**Background**

We mould plastics and assemble garden machines, and we supply a DIY chain's own brand. The chain reopens the contract every year and often changes colours and trim with it, so the look must be able to change without touching the working parts. It now wants a robotic lawn mower for small private gardens. Owners install it themselves. It stays inside a buried signal wire and goes back to its dock to charge.

**Goals**

- Cut 180 mm wide, on lawns up to 500 m², for 2 hours on a charge.
- Let the owner set the cutting height without tools, at least from 25 to 50 mm.
- Climb a 30% slope on dry grass.
- Notice an obstacle from any side, a lift and a tilt. The blades must stand still within 2 s of a lift or a stop.
- Have a stop control that survives a blow with the flat hand, 100 N.
- Notice rain, and be set up at the machine itself.
- Weigh no more than 8.5 kg and be carried in one hand.

**Constraints**

- 30,000 a year.
- Fit within 600 x 400 x 260 mm, the chain's pallet module.
- Use the chain's 20 V pack: 18 V nominal, 2.5 Ah, 116 x 72 x 48 mm. The owner can exchange it with a screwdriver.
- Charge on the existing dock. Its two sprung fingers close on a part 30 mm wide, 117 mm above the ground, and reach 35 mm behind the foremost point of the nose.
- Protection IP45. It lives outdoors from spring to autumn, in sun and wet clippings, and is hosed down.
- Safety to EN 50636-2-107.
- Our tool room builds no collapsing or unscrewing cores. The line works with electric screwdrivers and bench fixtures, and no part may need selective fitting.

---

Coordinates: the origin is on the ground under the rear axle, x points rearward, z up.

**1. What the lawn asks for**

- Weight: 8.5 kg at the limit is 83 N.
- Slope: 83 N x 0.287 = 24 N at 30%, plus about 12 N of drag in grass (taken as 0.15 of the weight). That is 36 N, or 1.8 N m at each of two 200 mm wheels.
- Carrying: the weight with a jerk, taken as 150 N.
- Energy: 18 V x 2.5 Ah = 45 Wh. Two hours leave 22 W on average for everything.
- Area: at 40 rpm the wheels give 0.42 m/s. 0.18 m x 0.42 m/s x 3,600 s = 272 m² an hour, so one charge passes over 544 m² before overlaps. A random path needs several charges.

**2. A sealed chassis under a loose shell**

One housing with the trim on it would save parts. But a bump would then have to be read from the motors, which push on until the wheels slip. And each new look would need new chassis tools.

So a sealed tub and lid hold the boards, motors and battery, and a shell floats over them on four sprung rods. It moves 5 mm each way before it meets stops on the lid. A magnet on the shell tells two Hall sensors inside. The shell's rubber sockets pull off the rods' ball heads for cleaning or a change of trim.

**3. Two driven wheels, motors end to end**

Two rear wheels drive and steer, and one caster carries the nose 312 mm ahead. Each bought gearmotor is 103 mm long, so two take 206 of the 236 mm between their mounts. They fit end to end on the axle's line. One drive motor with a steered front wheel would need a steering motor and a differential as well.

- Torque: 3 N m rated and 6 N m peak at each wheel, against 1.8 N m.
- Shaft: the weakest section is at the 4 mm cross hole in the 10 mm shaft. With the whole weight doubled on one wheel, 167 N x 16.5 mm / 31.5 mm³ = 87 MPa, and about twice that at the hole's edge. That is a rare jolt. In steady turning half the weight, 42 N, gives about 44 MPa there, which is low for steel even in fatigue.
- Cross pin: 6 N m / 10 mm = 600 N; over 12.6 mm² that is 48 MPa.
- A 6900 bearing and a lip seal sit in each glass-filled nylon mount.
- Caster stem: 167 N x 22 mm of trail / 48.8 mm³ = 75 MPa in 7.92 mm of stainless steel.

**4. Small blades that fold back**

A rigid steel bar of 180 x 30 x 2 mm weighs 84 g and hits a stone with all of it. Three swinging blades of about 2.4 g each fold back instead. They hang at 62.5 mm radius and reach 27 mm further, which sweeps 180 mm. At 3,000 rpm each pulls with 0.0024 kg x 0.072 m x 314² = 17 N. The flanged brass inserts go into the disc from above, so this disc holds its screws by a flange as well as a knurl.

A 50 W motor drives the disc directly with 0.16 N m. The guard's rim hangs 4 mm below the blades. Front and rear it is a comb with 11 mm gaps, so that grass comes in upright and a 12 mm finger probe doesn't pass between the teeth.

**5. Cutting height: move the head, not the mower**

Raising the chassis on its wheels would lift 83 N and carry the charging contacts away from the dock's fixed height. Moving only the cutting head lifts about 8 N.

The dial turns a helical acetal sleeve, and the motor carrier rests on it by one lug. 300 degrees give 40 mm, from 20 to 60 mm of cut. The helix rises 40 mm over 228 mm, so it holds by itself only where friction exceeds 0.175. The dial's O-ring adds to that.

The carrier is 75.5 mm across in bored lands of 76.3 mm, which leaves its nylon room to swell in damp air. It is guided over 59 mm at the lowest cut. There the play lets a blade tip move 0.8 / 59 x 90 = 1.2 mm, which is acceptable on grass. A rubber bellows seals the head to the tub.

**6. Keeping water out, letting signals through**

Tub and lid squeeze a 5 mm foam cord into a 3.6 mm groove, 28%, with 16 screws. The battery hatch has the same cord, and a rib under it to keep it pressed between four screws. A membrane vent evens out the pressure.

Stop, lift and bump all work by magnets through closed walls, so none needs a moving shaft through a seal. Lifted, the caster drops 8 mm and takes its magnet away from its sensors. Stop and lift each have two Hall channels. One tells the processor. The other acts without it: stop shuts off all three motor bridges, lift cuts the blade.

**7. Materials and processes at 30,000 a year**

This volume pays for a mould for each plastic piece except the flat keypad film and display pane, which are die-cut.

- Tub, battery holder and hatch: PP-GF30, stiff and indifferent to water.
- Lid: PC-ABS, for its fine details and snug bosses.
- Hood, frame, rear panel, dial, stop button and wheel covers: ASA, for the sun. The hood is painted.
- Skirt, wheels and guard: PP, which takes knocks. Skirt, wheels and the lid's open console also stand in the sun, so their PP and PC-ABS must be UV-stabilised grades; the parts list doesn't say so yet.
- Carrier, disc, motor mounts, caster fork and handle: PA6-GF30. Sleeve and swing rods: acetal.
- Blades: stamped, hardened and ground. Caster stem, caster and stop axles, and rain electrodes: headed. Hub: turned aluminium.

The rigid plastic shapes keep to straight pulls and plain slides. Only the fits that matter are bored after moulding: the guide, the caster's bush seat and the motor mounts' bearing seats.

**8. Bought parts and cables**

Motors, bearings, shaft seals, standard screws, magnets, battery connector, gland and vent are bought. The main board, with the tilt sensor, sits over the battery, the sensor board across the nose, and the key board under the console. The cables from the nose run through clips along the tub's flanks. The blade motor's leads hang in a slack bow for the 40 mm of travel. The charging leads and the lamp's cable share one gland.

**Assembly**

1. Fit gland, vent, caster bushes and charging contacts to the tub.
2. Join each gearmotor to its mount, and screw the pair in from the flank.
3. Drop in the sleeve, the cutting head and the plate.
4. Fit the caster, battery holder, main board and sensor board.
5. Build up the lid with its controls; lay the cord, close the lid, fit the dial.
6. From below: bellows, guard, disc with blades.
7. Add rods, handle and wheels, press on the shell, then fit the pack and its hatch.

**Service**

- Blades: one 3 mm hexagon key, from below; the screws go back in with thread-locking compound.
- Battery: four screws.
- Shell: pulled off by hand; the lamp's plug under it is then opened.

**Check against the brief**

- 180 mm cut: met.
- 500 m²: to be tested, since it depends on the path.
- 2 hours: to be tested. It holds only if the mower draws no more than 22 W on average, and long wet grass takes more.
- Cutting height: met, 20 to 60 mm.
- 30% slope: torque met; grip of the hard PP lugs to be tested.
- Obstacle: missed at the wheels and low at the tail, which the shell leaves open; elsewhere to be tested. Before release the skirt must reach round the wheels and lower at the tail, with the handle still in reach; 5 mm of travel and a 3 mm wall on each side make it at least 358 + 2 x 8 = 374 mm wide. Lift: missed at the handle, where the caster stays down and the tilt sensor must let a 30% slope pass, so the rear wheels can rise 312 mm x 0.287 = 90 mm on level ground, and nearly twice that with the nose up such a slope, with the blades turning, and a hand or a child's foot can get under the tail. Before release a lift at the handle must also cut the blade without the processor. The model has neither change yet: its skirt still leaves the wheels and the low tail open, and it lacks a cut-off for a lift at the handle that works without the processor. Lift at the nose and tilt: to be tested. The 5 mm of shell travel is a switch's stroke, not a stopping distance. At 0.42 m/s it is used up in 12 ms, and the chassis then meets its stops.
- Blade stop in 2 s: to be tested. With an estimated inertia of 0.0004 kg m², 0.0004 x 314 / 0.16 = 0.8 s.
- Stop control, 100 N: the axle holds; the button and the lid under it are to be tested. A blow over the axle gives 50 N x 4 mm / 6.3 mm³ = 32 MPa in the 4 mm pin.
- Rain and settings: met, with two electrodes and a console with display and four keys.
- Signal wire and way back to the dock: to be tested, with the coils on the sensor board.
- Mass: met, 7.4 kg.
- One-hand carrying: a bow under the tail leaves 24 mm for the fingers. Its four screws take about 38 N each at 150 N; to be tested.
- Size: met as drawn, 545 x 358 x 236 mm; the wider skirt takes at least 374 of the 400 mm. The lower tail must pass behind the handle and leave room for a hand, so its length is still to be checked against the 600 mm.
- Pack: met; it has its own bay, with about 0.5 mm round its 116 x 72 mm at the tightest, but each new pack needs two adhesive foam pads, which the hatch presses on.
- Dock: met. The contacts stand 29.8 mm apart over their outer faces, from 106 to 128 mm above the ground and 23 to 33 mm behind the nose, within the fingers' 35 mm.
- IP45 and EN 50636-2-107: to be tested.
- Tools and line: met; pressing, hot inserts and welds are done in bench fixtures. That no part needs selective fitting isn't shown: the tolerances of the press fits must still be set and added up.
- Height setting under vibration: to be tested, because the helix relies on friction, and acetal on nylon can fall below 0.175. Before release the O-ring's hold must be worked out against the head's 8 N, or the dial given a detent.

design.py (build123d, millimetres) builds the pieces and their assembly, and ends with product, the parts list, where each made piece names the folder of its shop programs. Its other words: bodies: what moves as one, the first standing still; joins: how the copies of a body hold; joints: a tree, each at 0 in the pose drawn; holds_by: the pair that keeps a setting, or hand, or load; lifted: off the floor for this move; stops: copies that meet at the end of a range; loops: pins that close a linkage; couples: gears, screws, belts and cables; followers: pushed along until they touch; rolls: how it runs on the floor; springs: their two ends; cables: drawn only; order: each copy with the way it comes from, and how far; show: about six seconds of the product at work; along: threaded on before the wire is fixed; flexes: a piece that bends as the hinge; bends: pressed aside as the other moves; carries: the load of its use; yearly: how many are made in a year; spec: the ratings, loads, sizes and flows of such a product; drives: what moves each axis; unit: two parts of one bought reducer or screw. Part 1 of 3:

FILE: design.py
"""Robotic lawn mower, 20 V, 180 mm cut: a sealed chassis on two drive wheels and a caster, under a floating shell."""
import math
from functools import cache

from build123d import *

# The nose points to -x; the origin lies on the ground under the rear axle. Tables give the +y half.


def oblong(x0, x1, y0, y1, r=0):
    return [(x0, y0, r), (x1, y0, r), (x1, y1, r), (x0, y1, r)]


# ---------------------------------------------------------------- shell
SHELL_WALL, SEAM_GAP = 3, 0.5
# Body: one row for each station from nose to tail, its control points from the hem up to the crown
BODY = [
    [(-393, 0, 40), (-389, 0, 84), (-382, 0, 126), (-377, 0, 143), (-362, 0, 156), (-325, 0, 179), (-285, 0, 198), (-235, 0, 208)],
    [(-390, 48, 40), (-386, 49, 86), (-380, 49, 129), (-376, 50, 146), (-360, 47, 157), (-324, 40, 181), (-285, 31, 200), (-235, 15, 208)],
    [(-375, 99, 40), (-372, 99, 87), (-368, 99, 130), (-366, 100, 149), (-352, 95, 160), (-318, 82, 183), (-281, 67, 203), (-230, 30, 208)],
    [(-336, 141, 40), (-334, 140, 88), (-332, 139, 130), (-331, 138, 150), (-321, 132, 163), (-295, 114, 185), (-267, 93, 206), (-220, 42, 209)],
    [(-276, 164, 40), (-276, 163, 88), (-275, 161, 128), (-275, 159, 148), (-270, 153, 163), (-256, 133, 190), (-237, 105, 212), (-200, 48, 210)],
    [(-206, 166, 40), (-206, 164, 87), (-206, 162, 129), (-206, 160, 150), (-205, 153, 169), (-199, 137, 197), (-191, 109, 216), (-170, 50, 212)],
    [(-136, 166, 40), (-136, 163, 101), (-136, 159, 153), (-136, 157, 175), (-135, 151, 191), (-134, 135, 205), (-133, 106, 217), (-125, 50, 215)],
    [(-60, 164, 40), (-60, 160, 111), (-60, 157, 177), (-60, 154, 200), (-59, 146, 212), (-59, 127, 216), (-59, 98, 219), (-60, 48, 220)],
    [(20, 164, 40), (20, 161, 110), (20, 157, 181), (20, 154, 205), (20, 145, 219), (19, 127, 227), (13, 95, 224), (-10, 45, 224)],
    [(108, 160, 40), (102, 156, 110), (95, 151, 165), (90, 148, 190), (78, 139, 209), (68, 123, 227), (48, 85, 226), (5, 35, 226)],
    [(160, 123, 40), (149, 118, 110), (139, 111, 162), (128, 102, 183), (110, 88, 198), (89, 72, 216), (57, 50, 227), (10, 18, 226)],
    [(160, 0, 40), (150, 0, 109), (141, 0, 163), (135, 0, 185), (118, 0, 201), (93, 0, 215), (58, 0, 229), (12, 0, 227)],
]  # tail
# Bumper band and wheel arches: their crease, and the line inside the body that the flare runs to
CREASE = [(-395, 0, 71), (-391, 47, 71), (-381, 97, 71), (-350, 139, 71), (-301, 164, 71), (-251, 172, 70), (-196, 174, 70), (-164, 174, 75), (-144, 174, 96), (-125, 174, 141),
          (-113, 175, 183), (-76, 175, 210), (-28, 176, 224), (17, 176, 226), (64, 176, 208), (96, 176, 179), (106, 176, 169), (111, 135, 168), (111, 0, 168)]
FLARE = [(-378, 0, 104), (-374, 46, 104), (-362, 88, 102), (-333, 123, 100), (-292, 146, 98), (-250, 149, 92), (-195, 149, 92), (-172, 149, 92), (-152, 147, 110), (-141, 146, 142),
         (-124, 139, 186), (-77, 122, 203), (-30, 118, 213), (16, 114, 216), (55, 110, 216), (83, 108, 200), (98, 104, 186), (100, 80, 182), (100, 0, 182)]
CROWN_Z, CROWN_SLOPE = 226, 0.08  # the plane of the body's last row, at the rear axle
SCOOP_DEPTH = 10  # the hood's middle panel, sunk between two creases
# Lower edge of the skirt in side view: hem, wheel arch, tail
HEM = [(-420, 61), (-290, 50), (-92, 45)]
ARCH = [(-92, 45), (-106, 117), (-71, 188), (-5, 215), (64, 191)]  # two arcs
TAIL = [(64, 191), (86, 173), (98, 167), (124, 158), (136, 100), (180, 100)]
SEAM = [(-363, 0, 155), (-364, 24, 154), (-365, 45, 153), (-371, 53, 147), (-374, 64, 137), (-373, 75, 130), (-367, 92, 131), (-347, 123, 132), (-323, 141, 133), (-300, 150, 135),
        (-287, 155, 136), (-270, 159, 124), (-252, 161, 110), (-234, 162, 111), (-205, 162, 114), (-182, 162, 116), (-170, 162, 119), (-159, 160, 138), (-150, 159, 160), (-141, 155, 182),
        (-120, 145, 199), (-92, 134, 209), (-50, 129, 216), (-4, 127, 221), (36, 120, 222), (62, 103, 222), (73, 78, 222), (76, 40, 223), (76, 0, 223)]
WINDOW = [(34, 136, 4), (45, 114, 14), (36, 95, 4)]  # y, z, corner radius
GILLS = [[(-277, 136, 1.5), (-252, 119, 10), (-231, 120, 1), (-241, 140, 1)], [(-236, 140, 1), (-226, 121, 1), (-205, 123, 1), (-208, 142, 1)],
         [(-203, 142, 1), (-200, 123, 1), (-177, 124, 9), (-166, 147, 1)]]
FRAME_WALL, FRAME_DRAFT, FRAME_Z = 2.5, 10, 205
FRAME = [(-294, 0), (-294, 45), (-293, 76), (-282, 92), (-258, 102), (-210, 114), (-168, 115), (-142, 105), (-114, 86), (-80, 86), (-30, 85), (5, 84), (28, 82), (38, 63), (39, 30), (39, 0)]
DECK_GAP = [7, 7, 11, *[19] * 13]  # from the frame to the opening in the skirt's deck
FRAME_TOP = [(-310, 196), (-280, 204), (-240, 209), (-170, 215), (-100, 220), (0, 226), (50, 228)]
FRAME_CAMBER = 3.5  # fall of its top over 120 from the middle
FRAME_FOOT = [(-320, 176), (-275, 176), (-250, 189), (-160, 189), (-100, 203), (-30, 203), (0, 210), (70, 210)]
WELL_TOP = [(-259, 0, 207), (-258, 30, 207), (-252, 56, 207), (-238, 71, 208), (-210, 82, 210), (-172, 91, 213), (-142, 84, 215), (-110, 71, 218), (-70, 71, 220), (-30, 70, 223), (2, 69, 225), (21, 66, 226), (27, 48, 226), (28, 24, 227), (28, 0, 227)]
WELL_FOOT = [(-229, 0, 200), (-229, 25, 200), (-228, 46, 200), (-219, 61, 200), (-200, 63, 201), (-170, 64, 203), (-142, 65, 205), (-110, 65, 207), (-70, 65, 210), (-30, 64, 212), (0, 63, 213), (17, 60, 213), (23, 45, 213), (24, 22, 213), (24, 0, 213)]
HATCH_PITCH, HATCH_ANGLE, HATCH_W, HATCH_DEPTH, HATCH_END = 7, 42, 1.2, 0.5, -210
BADGE = [(-281, 54, 1), (-264, 56, 1)]
LENS_HALF, LENS_Z0, LENS_Z1 = 83, 187, 195
LENS_END_GAP = 0.8  # room for the gate's vestige at the end of the slot
LAMP_W, LAMP_T = 6, 1.6  # LED strip behind the lens
PANEL = [(79, 64, 6), (124, 58, 12)]
FRAME_SCREWS = [(-190, 122, 189), (-60, 92, 203), (45, 35, 210)]
HOOD_SCREWS = [(-338, 92, 152), (-182, 144, 168), (-95, 121, 197), (15, 114, 207)]
PANEL_SCREWS = [(96, 38, 199)]
SHELL_MAGNET, SHELL_MAGNET_T = (-315, 0, 157), 5
BUMP, BUMP_RIBS, NOSE_RIB_Z, TAIL_RIB_Z = 5, (-21, -7, 7, 21), 140, 172  # the shell's travel, and the ribs that stop it on the lid
# Swing rods: foot on the chassis, ball in the skirt
POSTS, POST_LENGTH = [(-230, 129, 114), (56, 125, 155)], 48
SOCKET_D, SOCKET_SQUEEZE, BALL_D = 15, 0.4, 10
SOCKET_WALL, SOCKET_MOUTH, SOCKET_LIP = 2.5, 6, 0.25  # the skirt's tube round each rubber cup
ROD_D, ROD_HOLE, ROD_CUSHION_T, ROD_CUSHION_GAP, WIDE_WASHER_D, WIDE_WASHER_T = 7.8, 8.4, 2, 1.7, 12, 1

# ---------------------------------------------------------------- chassis
WALL, DRAFT, LEAD_IN = 3.5, 1, 0.5
INSIDE_R, ROOT_R, PAD_ROOT_R = 1.8, 1.2, 1  # inside corners: between the chassis' walls, at flanges and thinner walls, and where the motor pads near the rim
SHUT_OFF = 3.5  # the lean of faces along which a mould's steel shuts on steel
TUB = [(-349, 34, 22), (-268, 108, 45), (116, 108, 22)]  # outside, at the rim
RIM_Z, FRONT_FLOOR, REAR_FLOOR, FLOOR_STEP = 135, 104, 58, -56
CORD_D, CORD_GROOVE, RIM_W = 5, 3.6, 7.5
EAR_Y = 118.5
LID_SCREWS = [(-352, 45), (-262, 116.5), (-196, EAR_Y), (-118, EAR_Y), (-39, EAR_Y), (36, EAR_Y), (92, EAR_Y), (126.5, 42)]
LID_DOWELS, DOWEL_D, DOWEL_L = [(-157, EAR_Y)], 4, 9  # they enter the tub before the dial's stem enters its bearing
DOWEL_SLOT = 1  # the right dowel's hole is a slot toward the left one, this much longer each way, as lid and tub shrink differently
LID_TOP = [(-380, 146, 0), (-298, 146, 20), (-250, 172, 20), (-82, 172, 20), (-55, 181, 20), (140, 181, 0)]
CONSOLE, CONSOLE_Z, LID_DRAFT = oblong(-220, 22, -56, 56, 24), 196, 2
RING_GAP, RING_ROOM = 1.6, 2.7  # the seat of a 2 mm O-ring: along the squeeze, and across it
BIG_SCREW, BIG_PILOT, BIG_CLEAR = 3.9, 3.1, 4.4
SMALL_SCREW, SMALL_PILOT, SMALL_CLEAR = 2.9, 2.3, 3.3
GLAND_AT, VENT_AT, GLAND_WALL = (-266, -40), (-252, 62), 2.5
GLAND_HOLES = [(-1.2, -1.5, 2.3), (-1.2, 1.5, 2.3), (1.8, 0, 3.1)]  # two charging leads and the lamp's cable
# Screwed P-clips under the floor keep the leads off the caster: the lead's place, and the way to the screw
LEAD_CLIPS, P_CLIP_D, P_CLIP_T, P_CLIP_REACH = [(-305, -44, 90), (-305, 44, -90), (-290, 0, 0), (-266, -76, 0)], 3, 1.2, 9.5
HANDLE, HANDLE_WALL = [(58, 102, 4), (114, 102, 16), (151, 66, 14)], 3
HANDLE_GAP, HANDLE_SCREWS = [(50, 84, 0), (111, 84, 6), (139, 58, 6)], [(66, 93), (96, 93)]
CABLE_CLIPS, WALL_RIBS = [(-222, 80), (-100, 80)], (-240, -200, -160, -120, -80, -44, 44, 76)

# ---------------------------------------------------------------- drive wheels
AXLE_Z, WHEEL_Y, WHEEL_R, RIM_R, WHEEL_W = 100, 177, 100, 90, 36
LUGS, LUG_ROOT, LUG_TIP, LUG_PHASE = 24, 6, 3, 3
WEB_Z = -18  # outer face of the wheel's web, from the rim's outer face
TRIM_R, TRIM_FLOOR, COVER_R, COVER_FACE = 86.8, -6.2, 83.5, 2
GATE_FLAT, COVER_CHAMFER = 0.4, 0.8  # a flat on the rims of trim and cover leaves room for the gate's vestige
SPOKES, HOOK_R, HOOK_CATCH = 5, 56, WEB_Z - WALL - 0.25
HOOK_W, HOOK_WINDOW = 8.6, 4  # a hook's width at the trim's face, and the reach of the window over its barb
POCKET = [(26.5, 9.5, 3), (70.7, 6.5, 1.5), (66.8, 48.6, 66), (28, 65.2, 1.5), (17.2, 22.3, 3)]  # between two spokes, at its floor
SPOKE_WINDOW = [(29, 12, 2), (63, 11, 3), (60, 21, 4), (26.5, 28.5, 3), (23.5, 19.5, 2)]
MOUNT_Y, MOUNT_SCREWS = 118, [(-24, 20), (24, 20)]
GEARBOX_D, GEARBOX_L, WHEEL_MOTOR_D, WHEEL_MOTOR_L, GEARBOX_PCD, RATIO = 42, 46, 36, 57, 35, 100
SHAFT_D, PIN_D, PIN_L, PIN_Y = 10, 4, 28, 142.5
BEARING_SEAT, SEAL_SEAT = 21.97, 21.93  # bored for the 22 mm bearing 6900, moulded for shaft seal and end cap
WHEEL_BEARING_END = 8.5  # from the mount's face

# ---------------------------------------------------------------- caster
SWIVEL_X, TRAIL, CASTER_R, CASTER_W = -334, 22, 36, 56
FORK_TOP, FORK_SPLIT, STEM_D, CASTER_AXLE_D, FORK_Y = 86, 70, 8, 6, 29
CASTER_BUSHES, CASTER_SOCKET_TOP, CASTER_SOCKET_R = (89, 112), 128, 13.75  # faces that the two flanges lie on, and the socket round them
BUSH_D, BUSH_L, BUSH_FLANGE, BUSH_SEAT = 10, 7.5, 1, 9.97  # flanged plain bushes 8 x 10, and their bore
CASTER_DROP, LIFT_MAGNET_D, LIFT_MAGNET_T = 8, 5, 3  # when the mower is lifted, the caster falls and takes its magnet from the sensors

# ---------------------------------------------------------------- cutting unit, drawn at a 40 mm cut
CUT_X, CUT_Z, LIFT, DIAL_TURN = -163, 40, 20, 150
BLADE_R, BLADE_L, BLADE_W, BLADE_T, BLADE_EYE = 62.5, 35, 18, 0.61, 8
DISC_R, DISC_Z, HUB_Z, HUB_SCREW_R = 75, 46, 49, 13
GUARD_Z, GUARD_WALL, GUARD_SCREW_R, GUARD_SCREWS = 58, 3, 28.5, 6
COMB_PITCH, COMB_GAP, COMB_SLOTS, COMB_R = 16.5, 11, 11, 88  # the grass stands upright between the guard's teeth; a finger doesn't pass
COMB_SPLAY = 20  # the outermost slots turn outward, so that they leave no feather edge on the flanks
CARRIER_R, CARRIER_Z, CARRIER_TOP = 38, 64, 165
GUIDE_D, LANDS, LAND_W = 76.3, 4, 22  # the carrier, a parallel cylinder, slides on bored and greased lands
CARRIER_SWELL = 0.25  # comes off the carrier's radius: room for its nylon to swell in damp air
LUG_Z, LUG_R, LUG_END, CABLE_WAY_R = 143, 6, 47.2, 3.4
BLADE_MOTOR_D, BLADE_MOTOR_L, BLADE_MOTOR_PCD, BLADE_SHAFT_D, MOTOR_RING_D = 48, 54, 36, 8, 42
# At the lowest cut the carrier is guided over 59 mm, with its lug 43.6 off the axis: it would bind only at a friction of 0.53
GUIDE_Z, SLEEVE_R, SLEEVE_WALL, SLEEVE_DRAFT, PLATE_Z, PLATE_T = 86, 42.3, 3.4, 0.55, 187.5, 2.7
BELLOWS_FLANGE_R, BELLOWS_SCREW_R, BELLOWS_SCREWS = 63, 69.5, 6
BEAD_W, BEAD_GROOVE, BEAD_CROWN, BEAD_ROOM = 3.2, 3, 0.45, 0.6  # the bead at each end of the bellows is squeezed by its crown on either side

# ---------------------------------------------------------------- controls
DIAL_D, DIAL_Z, DIAL_TOP, FLUTES, DIAL_CAP_D, DIAL_RECESS_D = 68, 195, 216.5, 44, 50, 90
CAP_PEGS, CAP_PEG_D, CAP_PEG_L = [(-15, 0), (18, 0)], 4, 5  # unevenly placed, so that the ticks go on one way only
KEYPAD, DISPLAY, KEYS = oblong(-113, -56, -41, 41, 5), oblong(-107, -85, -26, 26, 2), [(-69, 10), (-69, 30)]
BEZEL_W, BEZEL_H, KERB, KERB_H = 1.6, 1.4, oblong(-140, 0, 49.6, 52.8, 1), 3
FILM_T, FILM_SINK, FILM_WINDOW, KEY_HOLE, PANE_T, PANE_LAP = 0.2, 0.5, 4.2, 16, 1, 2
STOP_SIDE = [(-46, 202, 0), (-39, 236.5, 3), (7, 232, 4), (10, 226, 4), (12, 202, 0)]
STOP_FRONT = [(37.3, 200, 0), (37, 210, 4), (26, 226, 10), (24, 240, 0)]
STOP_RIBS, STOP_RIB_PITCH = 11, 5.6
STOP_PIVOT, STOP_SPRING_X, STOP_MAGNET_X, STOP_SEAT_Z = (1, 206.5), -17, -33, 227
STOP_SPRING_D, STOP_WIRE = 9.6, 0.8
STOP_EYE, STOP_MAGNET_D, STOP_MAGNET_T = 4.2, 10, 5
STOP_SCREWS, RAIN_PINS = [(-16, 18)], [(-130, -46), (-120, -46)]

# ---------------------------------------------------------------- supply and boards
BATTERY_X, BATTERY_W, BATTERY_L, BATTERY_H = 61, 72, 116, 48
POLES = (-11, -4, 11)  # plus, thermistor, minus: unevenly spaced, so that the pack goes in one way only
PAD_T, PAD_SQUEEZE, PAD_Y, PAD_W = 3, 1, 43, 20
FINGER_POCKET, FINGER_DEPTH = oblong(-20, 20, 6, 29, 4), 16  # either side of the rib that the pack is pulled out by
HOLDER_TOP, SOCKET_Z, HOLDER_SCREWS, HATCH_SCREWS = 113, 120, [(45, 69), (77, 69)], [(30, 76), (92, 76)]
HATCH_RIB_W, HATCH_RIB_H, HATCH_EAR_W, HATCH_SEAT_W = 2.2, 7.5, 14, 9  # the rib under the hatch's sealing cord, and its ears
BATTERY_Z = HOLDER_TOP - 2.5 - BATTERY_H
MAIN_BOARD, MAIN_Z, MAIN_SCREWS = oblong(6, 102, -84, 84, 4), 126, [(29, 53), (93, 53)]
SENSOR_BOARD, SENSOR_Z, SENSOR_SCREWS = [(-341, -22, 3), (-313, -54, 3), (-279, -54, 3), (-279, 54, 3), (-313, 54, 3), (-341, 22, 3)], 129, [(-287, 22), (-322, 30)]
KEY_BOARD, KEY_Z, KEY_SCREWS = oblong(-111, -27, -42, 42, 3), 185.7, [(-104, 36), (-50, 36)]
BOARD_T, PLUG_H = 1.6, 7
PLUGS = {"charge": (14, -70), "lamp": (14, -56), "left wheel": (14, -34), "blade": (14, -2), "blade sensors": (14, 13), "right wheel": (14, 34), "sensors": (14, 69),
         "battery": (94, 0), "keys": (94, 32)}
SENSOR_PLUG, KEY_PLUG, RAIN_PLUG = (-289, 40), (-38, -18), (-84, -37)
TONGUE, TONGUE_HALF, TONGUE_KNEE, KNEE_LEAN = [(-372, 107, 0), (-376, 121, 0), (-370, 133, 2), (-359, 133, 2), (-358, 107, 0)], 14, -354, 0.4
TONGUE_SCREWS, CONTACT_X, CONTACT_Y, CONTACT_T = [(-338, 23)], -365.5, 6.5, 0.61


# ================================================================ features
def tan(degrees):
    return math.tan(math.radians(degrees))


def polar(r, degrees):
    return r * math.cos(math.radians(degrees)), r * math.sin(math.radians(degrees))


def both(places):
    """Each place and its twin on the other flank."""
    return [(x, s * y, *rest) for x, y, *rest in places for s in ((-1, 1) if y else (1,))]


def whole(half):
    """The corners of a half outline's mirror image, then its own in reverse."""
    return [(x, -y, *rest) for x, y, *rest in half] + [p for p in half[::-1] if p[1]]


def outline(corners, z=0, grow=0):
    """A closed outline through corners (x, y, radius), moved outward by grow."""
    points = [Vector(c[0], c[1], z) for c in corners]
    way = math.copysign(1, sum(a.cross(b).Z for a, b in zip(points, points[1:] + points[:1])))
    runs = []
    for k, (p, corner) in enumerate(zip(points, corners)):
        a, b = (p - points[k - 1]).normalized(), (points[(k + 1) % len(points)] - p).normalized()
        out = Vector(a.Y + b.Y, -a.X - b.X) * (way / (1 + a.dot(b)))
        turn, p = math.copysign(1, a.cross(b).Z) * way, p + out * grow
        r = max(corner[2] + turn * grow, 0.2) if len(corner) > 2 and corner[2] else 0
        leg = r * math.sqrt((1 - a.dot(b)) / (1 + a.dot(b)))
        runs.append((p - a * leg, p - (out - out.normalized()) * (turn * r), p + b * leg))
    edges = []
    for (start, middle, end), following in zip(runs, runs[1:] + runs[:1]):
        if (end - start).length > 1e-6:
            edges.append(Edge.make_three_point_arc(start, middle, end))
        if (following[0] - end).length > 1e-6:
            edges.append(Edge.make_line(end, following[0]))
    return Wire(edges)


def pad(corners, z0, z1, draft=0, grow=0):
    """An outline at z0 extruded to z1; it narrows by draft on the way."""
    if not draft:
        return Solid.extrude(Face(outline(corners, z0, grow)), (0, 0, z1 - z0))
    return Solid.make_loft([outline(corners, z0, grow), outline(corners, z1, grow - abs(z1 - z0) * tan(draft))], ruled=True)


def pad_y(corners, y0, y1, draft=0, grow=0):
    """The same for an outline in x and z."""
    return pad(corners, -y0, -y1, draft, grow).transform_shape(Plane.XZ.reverse_transform)


def pad_x(corners, x0, x1, draft=0, grow=0):
    """The same for an outline in y and z."""
    return pad(corners, x0, x1, draft, grow).transform_shape(Plane.YZ.reverse_transform)


def post(d, z0, z1, x=0, y=0, draft=0):
    """A round boss or hole, d across at z0; it narrows by draft toward z1."""
    place = Plane((x, y, z0), x_dir=(0.8, 0.6, 0), z_dir=(0, 0, z1 - z0))
    if not draft:
        return Solid.make_cylinder(d / 2, abs(z1 - z0), place)
    return Solid.make_cone(d / 2, d / 2 - abs(z1 - z0) * tan(draft), abs(z1 - z0), place)


def hexagon(flats, z0, z1, draft=0):
    return pad([polar(flats / math.sqrt(3), 60 * k) for k in range(6)], z0, z1, draft)


def lead_in(d, z, way, x=0, y=0):
    """The chamfer at the mouth of a bore that runs from z up (way 1) or down (-1)."""
    return post(d + 2 * LEAD_IN, z, z + way * (LEAD_IN + 0.2), x, y, 45)


def post_y(d, y0, y1, x=0, z=0, draft=0):
    return post(d, -y0, -y1, x, z, draft).transform_shape(Plane.XZ.reverse_transform)


def turned(section):
    """A section of corners (radius, z, corner radius) revolved about z."""
    return Solid.revolve(Plane.XZ * Face(outline(section)), 360, Axis.Z).rotate(Axis.Z, 7)


def creases(solid, where):
    """The sharp edges of a solid for which where(edge) holds."""
    normals = {}
    for face in solid.faces():
        for edge in filter(where, face.edges()):
            normals.setdefault(edge, []).append(face.normal_at(edge @ 0.5))
    return [edge for edge, sides in normals.items() if sides[0].get_angle(sides[-1]) > 30]


def rounded(solid, end, r):
    """A solid with the edges of its lowest (end 0) or highest (-1) face rounded."""
    return solid.fillet(r, solid.faces().sort_by(Axis.Z)[end].edges())


def around(count, *shapes, start=0):
    return [s.rotate(Axis.Z, start + 360 * k / count) for k in range(count) for s in shapes]


def cut(*shapes):
    add(list(shapes), mode=Mode.SUBTRACT)


def ring(half, spans=4):
    """A smooth closed line round the control points of its +y half, in lengths of a few spans."""
    points = [Vector(p) for p in whole(half)]
    count = len(points)
    starts = [*range(spans // 2, count, spans), count + spans // 2]
    lengths = [[points[k % count] for k in range(a - 1, b + 2)] for a, b in zip(starts, starts[1:])]
    clamped = [[(c[0] + c[1] * 4 + c[2]) / 6, (c[1] * 2 + c[2]) / 3, *c[2:-2], (c[-2] * 2 + c[-3]) / 3, (c[-1] + c[-2] * 4 + c[-3]) / 6] for c in lengths]
    return [Edge.make_bspline(c, [0, 0, 0, *range(len(c) - 2), *[len(c) - 3] * 3], 3) for c in clamped]


def smooth(points, before, after):
    """A spline through evenly spaced points that runs on smoothly toward the points before and after."""
    return Edge.make_spline(points, [(points[1] - before) / 2, (after - points[-2]) / 2], parameters=list(range(len(points))), scale=False)


def grown(half, by, z=None):
    """Control points moved outward in plan, and set to the height z if one is given."""
    points = [Vector(p[0], p[1]) for p in whole(half)]
    out = []
    for k, p in enumerate(half):
        a, b = (points[k] - points[k - 1]).normalized(), (points[k + 1] - points[k]).normalized()
        step = Vector(a.Y + b.Y, -a.X - b.X) * ((by[k] if isinstance(by, list) else by) / (1 + a.dot(b)))
        out.append((p[0] + step.X, p[1] - step.Y if p[1] else 0, p[2] if z is None else z))
    return out


def raised(half, by):
    return [(x, y, z + by) for x, y, z in half]


def weights(t, knots):
    """Weights of the control points of a cubic B-spline at t."""
    t = min(t, knots[-4] - 1e-9)
    w = [float(a <= t < b) for a, b in zip(knots, knots[1:])]
    for n in (1, 2, 3):
        w = [(w[k] and w[k] * (t - knots[k]) / (knots[k + n] - knots[k])) + (w[k + 1] and w[k + 1] * (knots[k + n + 1] - t) / (knots[k + n + 1] - knots[k + 1])) for k in range(len(w) - 1)]
    return w


def blend(points, w):
    return tuple(sum(f * p[i] for f, p in zip(w, points) if f) for i in range(3))


def along(half, u):
    """The point of ring(half) at station u."""
    ends = [(p[0], -p[1], p[2]) for p in (half[1], half[-2])]
    x, y, z = blend([ends[0], *half, ends[1]], weights(abs(u), range(-3, len(half) + 3)))
    return Vector(x, math.copysign(y, u), z)


def sunk(net, depth):
    """A control net (stations by rows) moved inward by depth; its first row only sideways and down."""
    out = []
    for i, station in enumerate(net):
        before, after = ([(x, -y, z) for x, y, z in net[m]] if not 0 <= k < len(net) else net[k] for k, m in ((i - 1, 1), (i + 1, -2)))
        row = []
        for j, p in enumerate(map(Vector, station)):
            a, b = (p - Vector(before[j])).normalized(), (Vector(after[j]) - p).normalized()
            rises = [(Vector(station[k + 1]) - Vector(station[k])) for k in (max(j - 1, 0), min(j, len(station) - 2))]
            m, n = (rise.cross(a + b).normalized() for rise in rises)
            q = p - (m + n) * (depth / (1 + m.dot(n)))
            row.append((q.X, q.Y if p.Y else 0, q.Z if j else p.Z - depth))
        out.append(row)
    return out


def ruled(*rings):
    """The faces ruled from each closed line to the next."""
    return [Face.make_surface_from_curves(p, q) for a, b in zip(rings, rings[1:]) for p, q in zip(a, b)]


def sewn(faces):
    solid = Solid(Shell(faces))
    return solid if solid.volume > 0 else Solid(solid.wrapped.Reversed())


def stack(*rings):
    """A ruled loft through closed lines, the first and last of them flat."""
    return sewn([Face(Wire(rings[0])), *ruled(*rings), Face(Wire(rings[-1]))])


def band(*rings):
    """A solid ring, ruled from line to line and back to the first."""
    return sewn(ruled(*rings, rings[0]))


# ================================================================ shell
@cache
def body(depth=0):
    """The body's skin, or the surface that lies depth inside it, as a solid."""
    net, spans, last = sunk(BODY, depth), len(BODY[0]) - 3, len(BODY) - 1
    net = [[*s[:-1], (*s[-1][:2], CROWN_Z + CROWN_SLOPE * s[-1][0] - depth)] for s in net]
    sections = []
    for v in (0, 0.2, 0.4, 0.65, 0.95, 1.3, 1.7, 2.05, 2.35, 2.65, 2.9, 3.15, 3.4, 3.65, 3.9, 4.15, 4.4, 4.6, 4.8, 5):
        line = [blend(s, weights(v, [0, 0, 0, *range(spans + 1), spans, spans, spans])) for s in net]
        ridge = 1.3 + 0.205 * max(v - 1.5, 0) ** 2 + depth / 120
        drop = Vector(0, 0, -SCOOP_DEPTH * math.sin(math.pi / 2 * max(v - 2.1, 0) / 1.9) ** 2 * (1 - max(v - 4, 0) ** 2))
        panel = [along(line, (ridge - 0.25) * k / 4) + drop for k in range(-5, 6)]
        right, left = ([along(line, s * (ridge + (last - ridge) * k / 35)) for k in range(-1, 36)] for s in (1, -1))
        flanks = right + left[-2::-1]
        sections.append(Wire([smooth(panel[1:-1], panel[0], panel[-1]), Edge.make_line(panel[-2], flanks[1]),
                              *(smooth(flanks[k:k + 11], flanks[k - 1], flanks[k + 11]) for k in range(1, 71, 10)), Edge.make_line(flanks[-2], panel[1])]))
    return Solid.make_loft(sections)


@cache
def plinth(depth=0):
    """Bumper band and wheel arches, which stand out of the body."""
    hem = grown(CREASE, [(z - 35) * tan(1.2) for _, _, z in CREASE], 35)
    lines = [list(line) for line in zip(*sunk(list(zip(hem, CREASE, FLARE)), depth))]
    lid = [(0.5 * x - 60, 0.5 * y, 120) for x, y, _ in FLARE]
    return stack(*(ring(line) for line in (*lines, lid)))


@cache
def skin(depth=0):
    return body(depth).fuse(plinth(depth))


def under_hem():
    """What lies below the skirt's lower edge."""
    hem, arch, tail = ([Vector(x, -220, z) for x, z in line] for line in (HEM, ARCH, TAIL))
    corners = [*tail, Vector(tail[-1].X, -220, 0), Vector(hem[0].X, -220, 0), *hem]
    edges = [Edge.make_three_point_arc(*arch[:3]), Edge.make_three_point_arc(*arch[2:]), *(Edge.make_line(a, b) for a, b in zip(corners, corners[1:]))]
    return Solid.extrude(Face(Wire(edges)), (0, 440, 0))


@cache
def seam_frames():
    """Along the hood's edge: the point on the body, the normal, and the way toward the skirt."""
    faces, out, last = [f for f in body().faces() if f.geom_type == GeomType.BSPLINE], [], len(SEAM) - 1
    for k in range(3 * last + 1):
        p = along(SEAM, k / 3)
        at = min(faces, key=lambda f: f.distance_to(p)).location_at(p)
        normal = at.z_axis.direction * math.copysign(1, at.z_axis.direction.Z)
        way = along(SEAM, k / 3 + 0.01) - along(SEAM, k / 3 - 0.01) if k < 3 * last else Vector(0, -1, 0)
        out.append((at.position, normal, way.cross(normal).normalized() * -1))
    return out


def seam(beyond, depth):
    """The hood's edge, moved toward the skirt and into the body."""
    half = [p + down * beyond - normal * depth for p, normal, down in seam_frames()]
    points = half[:0:-1] + [Vector(p.X, -p.Y, p.Z) for p in half[:-1]]
    return [smooth([points[(k + i) % len(points)] for i in range(13)], points[k - 1], points[(k + 13) % len(points)]) for k in range(5, len(points), 12)]


def parted(shell, beyond, hood_side):
    """The part of a shell on one side of the hood's edge."""
    knife = Shell(ruled(seam(beyond, -1.5), seam(beyond, 7.5)))
    return shell.split(knife, keep=Keep.ALL).sort_by(lambda s: s.bounding_box(optimal=False).min.Z)[-1 if hood_side else 0]


def frame_wall(grow, z0=165, z1=240, draft=FRAME_DRAFT):
    """The recess frame's outline as a drafted block."""
    gaps = grow if isinstance(grow, list) else [grow] * len(FRAME)
    return stack(*(ring(grown(FRAME, [gap + (FRAME_Z - z) * tan(draft) for gap in gaps], z)) for z in (z0, z1)))


def sockets():
    return [(x, y, z + POST_LENGTH) for x, y, z in both(POSTS)]


def gills(side):
    return [pad_y(gill, side * 165, side * 150, 8, grow=0.3) for gill in GILLS]


def window():
    return pad_x([(s * y, z, r) for s in (1, -1) for y, z, r in WINDOW[::s]], -420, -368, 6, grow=3.8)


def make_hood():
    with BuildPart() as hood:
        add(parted(body().cut(body(SHELL_WALL), frame_wall(SEAM_GAP)), 0, True))
        cut(*gills(-1), *gills(1))
        # screw bosses for the skirt and the frame
        seats = [(x, y, z + 2.5) for x, y, z in both(HOOD_SCREWS + FRAME_SCREWS)]
        add(Compound([post(7, z, z + 40, x, y, -0.6) for x, y, z in seats]) & body(SHELL_WALL / 2))
        cut(*(post(SMALL_PILOT, z - 1, z + 8.2, x, y) for x, y, z in seats))
        cut(*Compound(Compound([post(SMALL_PILOT, z + 8.2, z + 30, x, y, DRAFT) for x, y, z in seats]).intersect(body(SHELL_WALL))).solids())
    return hood.part


def make_skirt():
    step = SHELL_WALL + 0.4
    with BuildPart() as skirt:
        add(parted(skin().cut(skin(SHELL_WALL)), SEAM_GAP, False))
        cut(under_hem(), window())
        # the deck that steps in under the hood and shows in its gills
        deck = parted(body(step).cut(body(step + 2.6), frame_wall(DECK_GAP, 160, 240, SHUT_OFF)), 2.4, True)
        add([band(seam(0.3, 1.4), seam(0.3, 4.6), seam(3.4, 4.6), seam(3.4, 1.4)), deck])
        # wells for the bosses of hood and rear panel, cups for the swing rods, boss for the magnet
        x, y, z = SHELL_MAGNET
        cups = [post(15, z, z + 40, x, y, -1) for x, y, z in both(HOOD_SCREWS)] + [post(8.5, z, z + 30, x, y, -1)]
        tubes = [post(SOCKET_D + 2 * SOCKET_WALL, z - SOCKET_MOUTH, z + 40, x, y, -0.6) for x, y, z in sockets()]
        add([Compound(cups) & body(step + 1.3), Compound(tubes[:2]) & body(step + 0.2)])
        add(Compound([post(15, z, z + 30, x, y, -1) for x, y, z in both(PANEL_SCREWS)] + tubes[2:]) & skin(SHELL_WALL / 2))
        # a lip at each mouth keeps the rubber cup in when the ball is pulled out
        r, mouth = SOCKET_D / 2, -SOCKET_MOUTH
        seat = turned([(0, mouth - 1), (r - SOCKET_LIP, mouth - 1), (r - SOCKET_LIP, mouth + 1), (r, mouth + 1.3), (r, 7), (0, 7)])
        cut(*(seat.translate(p) for p in sockets()))
        cores = [post(SOCKET_D - 2.4, z + 7, z + 40, x, y, 0.6) for x, y, z in sockets()]
        cut(Compound(cores[:2]) & body(step + 2.8), Compound(cores[2:]) & skin(SHELL_WALL))
        cut(*(post(10, z + 2.5, z + 45, x, y, -1) for x, y, z in both(HOOD_SCREWS + PANEL_SCREWS)))
        cut(post(BIG_PILOT, z, z + 8, x, y), post(BIG_PILOT, z + 8, z + 30, x, y, -1))
        cut(*(post(3.3, z - 1, z + 3, x, y) for x, y, z in both(HOOD_SCREWS + PANEL_SCREWS)))
        # bump stops: ribs under the nose and in the tail meet the lid's end walls
        nose, tail = (x - s * (z - RIM_Z) * tan(LID_DRAFT) + s * (BUMP + 0.05) for x, z, s in ((TUB[0][0], NOSE_RIB_Z, -1), (TUB[-1][0], TAIL_RIB_Z, 1)))
        front = Compound([pad(oblong(nose - 30, nose, y - 0.9, y + 0.9), NOSE_RIB_Z, NOSE_RIB_Z + 20, -0.6) for y in BUMP_RIBS])
        ahead_of_hood = pad(oblong(nose - 40, SEAM[0][0] - 1.2, -40, 40), NOSE_RIB_Z - 1, NOSE_RIB_Z + 30)
        add([front & body(step + 1.3), Compound((front & ahead_of_hood).solids()) & body(SHELL_WALL / 2)])
        add(Compound([pad(oblong(tail, tail + 30, y - 0.9, y + 0.9), TAIL_RIB_Z, TAIL_RIB_Z + 35, -0.6) for y in BUMP_RIBS]) & body(SHELL_WALL / 2))
    return skirt.part


@cache
def roof(depth=0):
    """All that lies under the frame's cambered top."""
    path = Edge.make_spline([Vector(x, 0, z - depth) for x, z in FRAME_TOP])
    sections = []
    for k in range(13):
        p = path @ (k / 12)
        a, b, c, d = (Vector(p.X, s * 120, z) for s, z in ((-1, p.Z - FRAME_CAMBER), (1, p.Z - FRAME_CAMBER), (1, 150), (-1, 150)))
        sections.append(Wire([Edge.make_bezier(a, p + Vector(0, 0, FRAME_CAMBER), b), Edge.make_line(b, c), Edge.make_line(c, d), Edge.make_line(d, a)]))
    return Solid.make_loft(sections)


def well(depth=0):
    """The funnel of the recess, or what lies depth behind its wall."""
    lip = [tuple(b + 1.4 * (a - b) for a, b in zip(top, foot)) for top, foot in zip(WELL_TOP, WELL_FOOT)]
    foot, lip = (raised(grown(line, depth * 0.9), -depth * 0.85) for line in (WELL_FOOT, lip))
    bottom = [(0.5 * x - 50, 0.5 * y, 195) for x, y, _ in foot] if depth else grown(foot, -1.5, 160)
    return stack(ring(bottom), ring(foot), ring(lip), ring(grown(lip, 1, 245)))


def under_frame():
    return pad_y([*FRAME_FOOT, (FRAME_FOOT[-1][0], 140), (FRAME_FOOT[0][0], 140)], -160, 160)


def lens_slot():
    return pad_x(oblong(-LENS_HALF, LENS_HALF, LENS_Z0, LENS_Z1, 1), -280, -330, -0.6, -0.25)


def hatch():
    """The slanting grooves on the frame's nose."""
    field = frame_wall(-6, 190, 220, 0).cut(stack(*(ring(grown(WELL_TOP, 2.5, z)) for z in (185, 225))), pad(oblong(HATCH_END, 60, -130, 130), 180, 230), pad(whole(BADGE), 180, 230, grow=1.5))
    bars = [pad(oblong(-160, 160, k * HATCH_PITCH, k * HATCH_PITCH + HATCH_W), 192, 218).rotate(Axis.Z, HATCH_ANGLE).translate((-260, 0, 0)) for k in range(-16, 13)]
    return [groove for groove in Compound(Compound(bars).intersect(field)).cut(roof(HATCH_DEPTH)).solids() if groove.volume > 20]


def make_frame():
    with BuildPart() as frame:
        add(frame_wall(0) & roof())
        room = Compound(frame_wall(-FRAME_WALL, 160).intersect(roof(FRAME_WALL))).cut(well(FRAME_WALL)).solid()
        cut(room.fillet(ROOT_R, creases(room, lambda e: roof(FRAME_WALL).shell().distance_to(e @ 0.5) < 0.01)))
        cut(well())
        cut(under_frame(), lens_slot())
        cut(*hatch())
        # tabs under the hood
        tabs = [pad(oblong(x - 5, x + 5, y - math.copysign(14, y), y + math.copysign(5, y), 3) if x < 0 else oblong(x - 14, x + 5, y - 5, y + 5, 3), z, z + 2.5, 2) for x, y, z in both(FRAME_SCREWS)]
        add(Compound(tabs).cut(frame_wall(-FRAME_WALL / 2)))
        cut(*(post(3.3, z - 1, z + 4, x, y) for x, y, z in both(FRAME_SCREWS)))
    return frame.part


def make_lens():
    with BuildPart() as lens:
        add(frame_wall(-0.4).cut(frame_wall(-FRAME_WALL - 0.4, 160)))
        add(pad(oblong(-305, -280, -LENS_HALF + LENS_END_GAP, LENS_HALF - LENS_END_GAP), LENS_Z0 + 0.3, LENS_Z1 - 0.3, DRAFT), mode=Mode.INTERSECT)
    return lens.part


def make_lamp():
    """Potted LED strip, bonded to the back of the lens."""
    back, middle = -FRAME_WALL - 0.45, (LENS_Z0 + LENS_Z1) / 2
    with BuildPart() as strip:
        add(frame_wall(back).cut(frame_wall(back - LAMP_T, 160)))
        add(pad(oblong(-305, -280, -LENS_HALF + 2, LENS_HALF - 2), middle - LAMP_W / 2, middle + LAMP_W / 2), mode=Mode.INTERSECT)
    return strip.part


def make_badge():
    with BuildPart() as badge:
        add(pad(whole(BADGE), 198, 214, 3, grow=0.4) & roof(-2.2))
        cut(roof(-0.1))
    return badge.part


def make_rear_panel():
    with BuildPart() as panel:
        add(pad(whole(PANEL), 180, 235, 1, grow=0.6) & body(-2.3))
        cut(body(-0.4))
        add(Compound([post(7, z + 2.5, z + 30, x, y, -0.6) for x, y, z in both(PANEL_SCREWS)]) & body(-1.3))
        cut(*(post(SMALL_PILOT, z, z + 9, x, y) for x, y, z in both(PANEL_SCREWS)))
        cut(Compound([post(SMALL_PILOT, z + 9, z + 30, x, y, DRAFT) for x, y, z in both(PANEL_SCREWS)]) & body(-0.4))
    return panel.part


# ================================================================ chassis
def tub_form(depth=0):
    """The tub's outside, or what lies depth inside it."""
    step = [(-380, FRONT_FLOOR, 0), (FLOOR_STEP - 2, FRONT_FLOOR, 6), (FLOOR_STEP, REAR_FLOOR, 8), (140, REAR_FLOOR, 0), (140, 150, 0), (-380, 150, 0)]
    form = pad(whole(TUB), RIM_Z + depth, 50, DRAFT, -depth + depth * tan(DRAFT)) & pad_y(step, -120, 120, grow=-depth)
    return form.fillet(INSIDE_R + WALL - depth, creases(form, lambda e: e.center().Z < RIM_Z - 1))


def bay():
    return oblong(BATTERY_X - BATTERY_W / 2, BATTERY_X + BATTERY_W / 2, -BATTERY_L / 2, BATTERY_L / 2, 5)


def on_circle(r, count, start=0, x=0):
    return [(x + a, b) for a, b in (polar(r, start + 360 * k / count) for k in range(count))]


def mount_screws():
    return [(x, AXLE_Z + z) for x, z in both(MOUNT_SCREWS)]


def clip_screws():
    return [(x + polar(P_CLIP_REACH, way)[0], y + polar(P_CLIP_REACH, way)[1]) for x, y, way in LEAD_CLIPS]


def slotted(d, z0, z1, x, y, draft):
    """A post drawn out along y, for the dowel's slot."""
    return pad(oblong(x - d / 2, x + d / 2, y - d / 2 - DOWEL_SLOT, y + d / 2 + DOWEL_SLOT, d / 2), z0, z1, draft)

def make_tub(seat=BUSH_SEAT, guide=GUIDE_D, bore_draft=0):
    """The bushes' seat and the guide leave the mould smaller and drafted, and are bored."""
    front, rear, rim = FRONT_FLOOR + WALL, REAR_FLOOR + WALL, RIM_Z - CORD_GROOVE - WALL
    with BuildPart() as tub:
        add(tub_form())
        # rim with its ears, and the pads of the wheel motors
        add(Solid.make_loft([outline(whole(TUB), z, grow) for z, grow in ((RIM_Z, RIM_W), (rim + 0.3, RIM_W - 0.15), (rim, -1))], ruled=True))
        fillet(creases(tub.part, lambda e: abs(e.center().Z - rim) < 0.1), PAD_ROOT_R)
        left_dowel, right_dowel = both(LID_DOWELS)
        add([*(post(9, RIM_Z, RIM_Z - 13, x, y, DRAFT) for x, y in [*both(LID_SCREWS), left_dowel]), slotted(9, RIM_Z, RIM_Z - 13, *right_dowel, DRAFT)])
        add([post_y(51, s * MOUNT_Y, s * 105, 0, AXLE_Z, -DRAFT) for s in (-1, 1)])
        fillet([e for e in tub.edges(Select.NEW) if abs(e.center().Y) < MOUNT_Y - 5], PAD_ROOT_R)
        add([post_y(8.5, s * MOUNT_Y, s * 105, x, z, -DRAFT) for x, z in mount_screws() for s in (-1, 1)])
        cut(tub_form(WALL))
        # feet of the swing rods: a sunk cup in front, a raised one at the rear
        for x, y, z in both(POSTS):
            sunk_cup = z < RIM_Z
            add([post(25, RIM_Z, z - WALL, x, y, DRAFT)] if sunk_cup else [post(18.6, RIM_Z, end, x, y, 0.6) for end in (z, rim)])
            add(pad(oblong(x - 7, x + 7, *sorted((math.copysign(114, y), y))), RIM_Z, RIM_Z - WALL, 2))
            cut(rounded(post(19, z, RIM_Z + 1, x, y, -DRAFT), 0, ROOT_R) if sunk_cup else rounded(post(WIDE_WASHER_D + 2.2, z - WALL, rim - 1, x, y, -0.6), -1, 0.6))
            cut(post(ROD_HOLE, z - WALL, z, x, y))
            if sunk_cup:  # its two gussets and its drain
                add([pad(oblong(x + dx - 1.1, x + dx + 1.1, *sorted(math.copysign(v, y) for v in (TUB[1][1] - 2, abs(y) - 10.5))), RIM_Z - 2, z, 0.6) for dx in (-5, 5)])
                cut(post(2.6, z, z - WALL, x, y + math.copysign(8, y)))
        cut(pad(whole(TUB), RIM_Z - CORD_GROOVE, RIM_Z + 1, -0.6, CORD_D).cut(pad(whole(TUB), RIM_Z - CORD_GROOVE, RIM_Z + 1, 0.6)))
        # guide of the cutting unit and socket of the caster
        add(post(2 * SLEEVE_R - 0.4, FRONT_FLOOR + 1, PLATE_Z, CUT_X, 0, SLEEVE_DRAFT))
        add(post(2 * CARRIER_R + 7, FRONT_FLOOR, GUIDE_Z, CUT_X, 0, DRAFT))
        fillet([e for e in tub.edges().filter_by(GeomType.CIRCLE) if (e.arc_center - Vector(CUT_X, 0, FRONT_FLOOR)).length < WALL + 1], ROOT_R)
        lands = around(LANDS, pad(oblong(CARRIER_R - 10, CARRIER_R + 10, -LAND_W / 2, LAND_W / 2), GUIDE_Z, PLATE_Z, 0.55))
        cut(post(GUIDE_D + 0.4, GUIDE_Z, PLATE_Z, draft=-0.55).cut(*lands).translate((CUT_X, 0, 0)))
        cut(post(guide, GUIDE_Z, PLATE_Z, CUT_X, 0, -bore_draft), post(GUIDE_D + 2.8, PLATE_Z, PLATE_Z - 3.6, CUT_X, 0, 25))
        slot = [(CUT_X + CARRIER_R - 2, LUG_R + 2.6), (CUT_X + CARRIER_R + 0.4, LUG_R + 0.2), (CUT_X + 50, LUG_R + 0.2)]  # chamfered for the lug's root
        cut(pad(whole(slot), LUG_Z - LIFT - LUG_R - 3, PLATE_Z + 1, -0.55))
        low, high = CASTER_BUSHES
        add(post(2 * CASTER_SOCKET_R, front, low, SWIVEL_X, 0, 0.6))
        fillet([e for e in tub.edges(Select.NEW) if low + 1 < e.center().Z < front - 0.1], ROOT_R)
        socket = [(0, front - 1), (CASTER_SOCKET_R + 2, front - 1), (CASTER_SOCKET_R + 2, front), (CASTER_SOCKET_R, front, ROOT_R), (CASTER_SOCKET_R - 0.2, CASTER_SOCKET_TOP), (0, CASTER_SOCKET_TOP)]
        add(turned(socket).translate((SWIVEL_X, 0, 0)) & tub_form(WALL / 2))
        cut(post(seat, low, high, SWIVEL_X, 0, bore_draft), post(SEAL_SEAT, CASTER_SOCKET_TOP - 4, CASTER_SOCKET_TOP, SWIVEL_X), rounded(post(SEAL_SEAT, CASTER_SOCKET_TOP - 4, high, SWIVEL_X, 0, DRAFT), 0, ROOT_R))
        pockets = post(22.2, low, high - 3, draft=0.55).cut(post(BUSH_D + 5.2, low, high, draft=-0.55), *around(4, pad(oblong(5, 12, -1, 1), low, high, -0.55)))
        cut(*(pocket.translate((SWIVEL_X, 0, 0)) for pocket in pockets.solids()))
        cut(lead_in(BUSH_SEAT, low, 1, SWIVEL_X), lead_in(BUSH_SEAT, high, -1, SWIVEL_X), lead_in(SEAL_SEAT, CASTER_SOCKET_TOP, -1, SWIVEL_X))
        # bosses: entered from above, then from below
        standing = [(8.5, BIG_PILOT, x, y, rear, rear + 11) for x, y in both(HOLDER_SCREWS)] + [(6.5, SMALL_PILOT, x, y, front, SENSOR_Z) for x, y in both(SENSOR_SCREWS)]
        add([post(d, top, floor, x, y, -0.6) for d, _, x, y, floor, top in standing])
        cut(*(post(pilot, top, top - 11.5, x, y) for _, pilot, x, y, _, top in standing), *(post(BIG_PILOT + 0.1, RIM_Z, RIM_Z - 11, x, y, 0.6) for x, y in both(LID_SCREWS)))
        cut(*(post(SMALL_PILOT, SENSOR_Z - 11.5, front, x, y, DRAFT) for x, y in both(SENSOR_SCREWS)))
        for shape, at in ((post, left_dowel), (slotted, right_dowel)):
            cut(shape(DOWEL_D + 0.2, RIM_Z, RIM_Z - DOWEL_L - 1, *at, DRAFT), shape(DOWEL_D + 0.2 + 2 * LEAD_IN, RIM_Z, RIM_Z - LEAD_IN - 0.2, *at, 45))
        blind = [(x, y, REAR_FLOOR) for x, y in both(HATCH_SCREWS + HANDLE_SCREWS)]
        blind += [(x, y, FRONT_FLOOR) for x, y in both(TONGUE_SCREWS) + clip_screws() + on_circle(BELLOWS_SCREW_R, BELLOWS_SCREWS, 30, CUT_X)]
        add([post(8.5, z + 1, z + 13.5, x, y, DRAFT) for x, y, z in blind])
        cut(*(post(BIG_PILOT, z, z + 11.5, x, y) for x, y, z in blind))
        # floor ribs and cable clips
        ribs = [pad(oblong(56, 84, -1, 1), front - 1, front + 7, DRAFT).rotate(Axis.Z, a).translate((CUT_X, 0, 0)) for a in range(0, 360, 60)]
        ribs += [pad(oblong(x - 1.1, x + 1.1, -105, 105), rear - 1, rear + 10, DRAFT) for x in (-32, -11, 10)]
        clips = [pad(oblong(x - 5, x + 5, y + s * 4 - 1.1, y + s * 4 + 1.1), front - 1, front + 12, DRAFT) for x, y in both(CABLE_CLIPS) for s in (-1, 1)]
        gussets = [pad(oblong(x - 1.2, x + 1.2, *sorted((s * (TUB[1][1] - 12), s * (TUB[1][1] - 2.5)))), (front if x < FLOOR_STEP else rear) - 1, RIM_Z - 2, 0.55)
                   for x in WALL_RIBS for s in (-1, 1)]
        ribs += [pad(oblong(12.5, 34, -1.1, 1.1), front - 1, high + 4, DRAFT).rotate(Axis.Z, a).translate((SWIVEL_X, 0, 0)) for a in (-50, 0, 50)]
        add(ribs + clips + gussets)
        # openings: gearboxes with their O-ring seats, battery bay, cable gland, vent
        for s in (-1, 1):
            cut(post_y(GEARBOX_D + 0.3, s * 103, s * MOUNT_Y, 0, AXLE_Z, -0.6), post_y(GEARBOX_D + 2 * RING_GAP, s * (MOUNT_Y - RING_ROOM), s * MOUNT_Y, 0, AXLE_Z))
            cut(*(post_y(BIG_PILOT, s * (MOUNT_Y - 11), s * MOUNT_Y, x, z) for x, z in mount_screws()))
        cut(pad(bay(), rear + 1, REAR_FLOOR - 1, -DRAFT, 1))
        for x, y in (GLAND_AT, VENT_AT):
            cut(post(12.3, FRONT_FLOOR, front, x, y), post(21, FRONT_FLOOR + GLAND_WALL, front, x, y))
    return tub.part


def lid_form(depth=0):
    """The lid's dome and console, or what lies depth inside them."""
    dome = pad(whole(TUB), RIM_Z - depth, 200, LID_DRAFT, -depth + depth * tan(LID_DRAFT)) & pad_y([*LID_TOP, (140, 120, 0), (-380, 120, 0)], -120, 120, grow=-depth)
    dome = dome.fillet(INSIDE_R + WALL - depth, creases(dome, lambda e: e.center().Z > RIM_Z))
    console = rounded(pad(CONSOLE, CONSOLE_Z - depth, 165, -5, -depth * 0.9), -1, INSIDE_R if depth else 3)
    form = dome.fuse(console)
    return form.fillet(INSIDE_R + depth, creases(form, lambda e: e.center().Z > RIM_Z))


def shell_stops():
    """A fork and two ribs on the lid's +y flank. The skirt's socket tubes meet them after BUMP, so that the shell can't be slewed into a wheel."""
    (x, y, z), (rear_x, rear_y, rear_z) = POSTS
    reach, wall, t = SOCKET_D / 2 + SOCKET_WALL + BUMP, TUB[1][1] - 2.5, 2.5
    top, tip = z + POST_LENGTH, y + BUMP + 1.5
    plan, mouth = [(x - 29, wall), (x + 29, wall), (x + 23, tip, 2.8), (x - 23, tip, 2.8)], oblong(x - reach, x + reach, y - reach, y + 30, reach - 0.5)
    web = pad(oblong(x - t / 2, x + t / 2, wall, y), RIM_Z, top, 0.6)
    pockets = pad(plan, RIM_Z, top, -0.6, -t).cut(pad(mouth, RIM_Z, top, 0.6, t), web)
    fork = pad(plan, RIM_Z, top, 0.6).cut(pad(mouth, RIM_Z, top + 1, -0.6), *pockets.solids())
    face, top_rib = rear_y - reach + 0.5, rear_z + POST_LENGTH
    rib = pad_x([(face + 0.7, RIM_Z), (face, top_rib, 1), (face - 5, top_rib, 1), (face - 32, LID_TOP[-1][1] - 2), (wall - 0.8, LID_TOP[-1][1] - 2), (wall, RIM_Z)], rear_x - 10, rear_x + 10)
    return [fork, *(rib & pad(oblong(rear_x + dx - 1.6, rear_x + dx + 1.6, 60, 130), RIM_Z - 1, top_rib + 1, 0.55) for dx in (-4.5, 4.5))]


def make_lid():
    under = CONSOLE_Z - WALL
    with BuildPart() as lid:
        add([lid_form(), pad(whole(TUB), RIM_Z, RIM_Z + WALL, DRAFT, RIM_W)])
        fillet(lid.faces().filter_by(Plane.XY).sort_by(Axis.Z)[1].inner_wires()[0].edges(), ROOT_R)
        add([post(9, RIM_Z, RIM_Z + WALL, x, y, DRAFT) for x, y in both(LID_SCREWS + LID_DOWELS)])
        add([side for stop in shell_stops() for side in (stop, stop.mirror(Plane.XZ))])
        cut(lid_form(WALL), *(post(BIG_CLEAR, RIM_Z, RIM_Z + WALL, x, y) for x, y in both(LID_SCREWS)))
        dowel = turned([(0, RIM_Z - DOWEL_L), (DOWEL_D / 2 - 1, RIM_Z - DOWEL_L), (DOWEL_D / 2 - 0.15, RIM_Z - DOWEL_L + 2), (DOWEL_D / 2, RIM_Z), (0, RIM_Z)])
        add([dowel.translate((x, y, 0)) for x, y in both(LID_DOWELS)])
        # the dial's dish and its bearing
        dish, bearing = PLATE_Z + PLATE_T + DIAL_FLOAT, STEM_KEY + 2
        add(post(DIAL_RECESS_D + 4, under + 1, dish, CUT_X, 0, 20))
        cut(post(DIAL_RECESS_D, CONSOLE_Z, CONSOLE_Z - 2, CUT_X, 0, 35))
        add(post(DIAL_BORE + 5.3, CONSOLE_Z - 3, bearing, CUT_X, 0, 0.6))
        cut(post(DIAL_BORE, dish, bearing, CUT_X, 0, -0.55), post(DIAL_BORE + 2, dish, dish + 1.2, CUT_X, 0, 45), lead_in(DIAL_BORE + 0.2, bearing, -1, CUT_X))
        cut(pad(oblong(CUT_X + DIAL_D / 2 + 2, CUT_X + DIAL_D / 2 + 8, -0.6, 0.6), CONSOLE_Z - 2.5, CONSOLE_Z - 1))  # the index that the ticks are read against
        # keypad, display and keys
        cut(pad(KEYPAD, CONSOLE_Z - FILM_SINK, CONSOLE_Z, grow=0.3).cut(pad(DISPLAY, under, CONSOLE_Z, grow=FILM_WINDOW - 0.3)))
        add(pad(DISPLAY, CONSOLE_Z, CONSOLE_Z + BEZEL_H, 15, FILM_WINDOW - 0.3).cut(pad(DISPLAY, CONSOLE_Z, CONSOLE_Z + BEZEL_H, -5, FILM_WINDOW - 0.3 - BEZEL_W)))
        kerb = pad(KERB, CONSOLE_Z, CONSOLE_Z + KERB_H, 12)
        add([kerb, kerb.mirror(Plane.XZ)])
        cut(pad(DISPLAY, under, CONSOLE_Z), *(post(KEY_HOLE, under, CONSOLE_Z, x, y) for x, y in both(KEYS)))
        add([post(6.5, KEY_Z + BOARD_T, under + 1, x, y, -DRAFT) for x, y in both(KEY_SCREWS)])
        cut(*(post(SMALL_PILOT, KEY_Z, KEY_Z + BOARD_T + 7, x, y) for x, y in both(KEY_SCREWS)))
        # blind bosses for the stop button's base, seats of the rain electrodes
        add([post(6.5, under + 1, CONSOLE_Z - 10, x, y, DRAFT) for x, y in both(STOP_SCREWS)] + [post(7, under + 1, under - 4, x, y, DRAFT) for x, y in RAIN_PINS])
        cut(*(post(SMALL_PILOT, CONSOLE_Z, CONSOLE_Z - 8, x, y) for x, y in both(STOP_SCREWS)), *(post(3.1, CONSOLE_Z, under - 4, x, y) for x, y in RAIN_PINS))
    return lid.part


def make_handle():
    """Carrying bow under the tail: a channel, open downward, with 24 mm for the fingers between its bar and the tub."""
    low, high, rise = REAR_FLOOR - 8, REAR_FLOOR + 12, TUB[-1][0] + 3
    side = [(40, low - 10), (170, low - 10), (170, high), (rise + 4, high, 3), (rise - 2, REAR_FLOOR, 3), (40, REAR_FLOOR)]

    def bow(depth):
        plan = pad(whole(HANDLE), low - depth, high, DRAFT, -depth).cut(pad(whole(HANDLE_GAP), low - depth, high, -DRAFT, depth))
        return plan & pad_y(side, -120, 120, grow=-depth)

    with BuildPart() as handle:
        add(bow(0))
        bar = [e for e in handle.edges().group_by(Axis.Z)[-1] if e.center().X > rise + 5]
        chamfer(bar, 1.5)
        cut(*bow(HANDLE_WALL).solids(), *(post(BIG_CLEAR, REAR_FLOOR - HANDLE_WALL, REAR_FLOOR, x, y) for x, y in both(HANDLE_SCREWS)))
    return handle.part


def cord(corners, grow):
    """Round sealing cord laid along an outline."""
    path = outline(corners, 0, grow)
    with BuildPart() as seal:
        with BuildSketch(Plane(path @ 0, z_dir=path % 0)):
            Circle(CORD_D / 2)
        sweep(path=path)
    return seal.part


def make_lid_seal():
    return cord(whole(TUB), CORD_D / 2)


def make_hatch_seal():
    return cord(bay(), 3.5 + CORD_D / 2)


def make_battery_holder():
    floor, roof_z = REAR_FLOOR + WALL, HOLDER_TOP - 2.5
    with BuildPart() as holder:
        add([pad(bay(), floor + 11, floor, 0.6, 3.5), rounded(pad(bay(), floor + 11, HOLDER_TOP, 0.6, 3.5), -1, ROOT_R + 2.5)])
        for x, y in both(HOLDER_SCREWS):
            add(pad(oblong(x - 5, x + 5, *sorted((math.copysign(57, y), y + math.copysign(5, y))), 2), floor + 11, floor + 13.5, DRAFT))
            cut(post(BIG_CLEAR, floor + 11, floor + 14, x, y))
        cut(rounded(pad(bay(), floor, roof_z, 0.6, 1), -1, ROOT_R))
        seats = [(x, y, MAIN_Z) for x, y in both(MAIN_SCREWS)] + [(BATTERY_X, y, SOCKET_Z) for y in (-22, 22)]
        add([post(6.2, z, HOLDER_TOP, x, y, -0.6) for x, y, z in seats])
        add([pad(oblong(x - 0.9, x + 0.9, -48, 48), HOLDER_TOP, HOLDER_TOP + 5, DRAFT) for x in (BATTERY_X - 22, BATTERY_X + 22)])
        cut(*(post(SMALL_PILOT, z - 8, end, x, y, draft) for x, y, z in seats for end, draft in ((z, 0), (roof_z + 1.2, DRAFT))))
        cut(pad(oblong(BATTERY_X - 7.3, BATTERY_X + 7.3, -16.3, 16.3, 1), roof_z, HOLDER_TOP))
    return holder.part
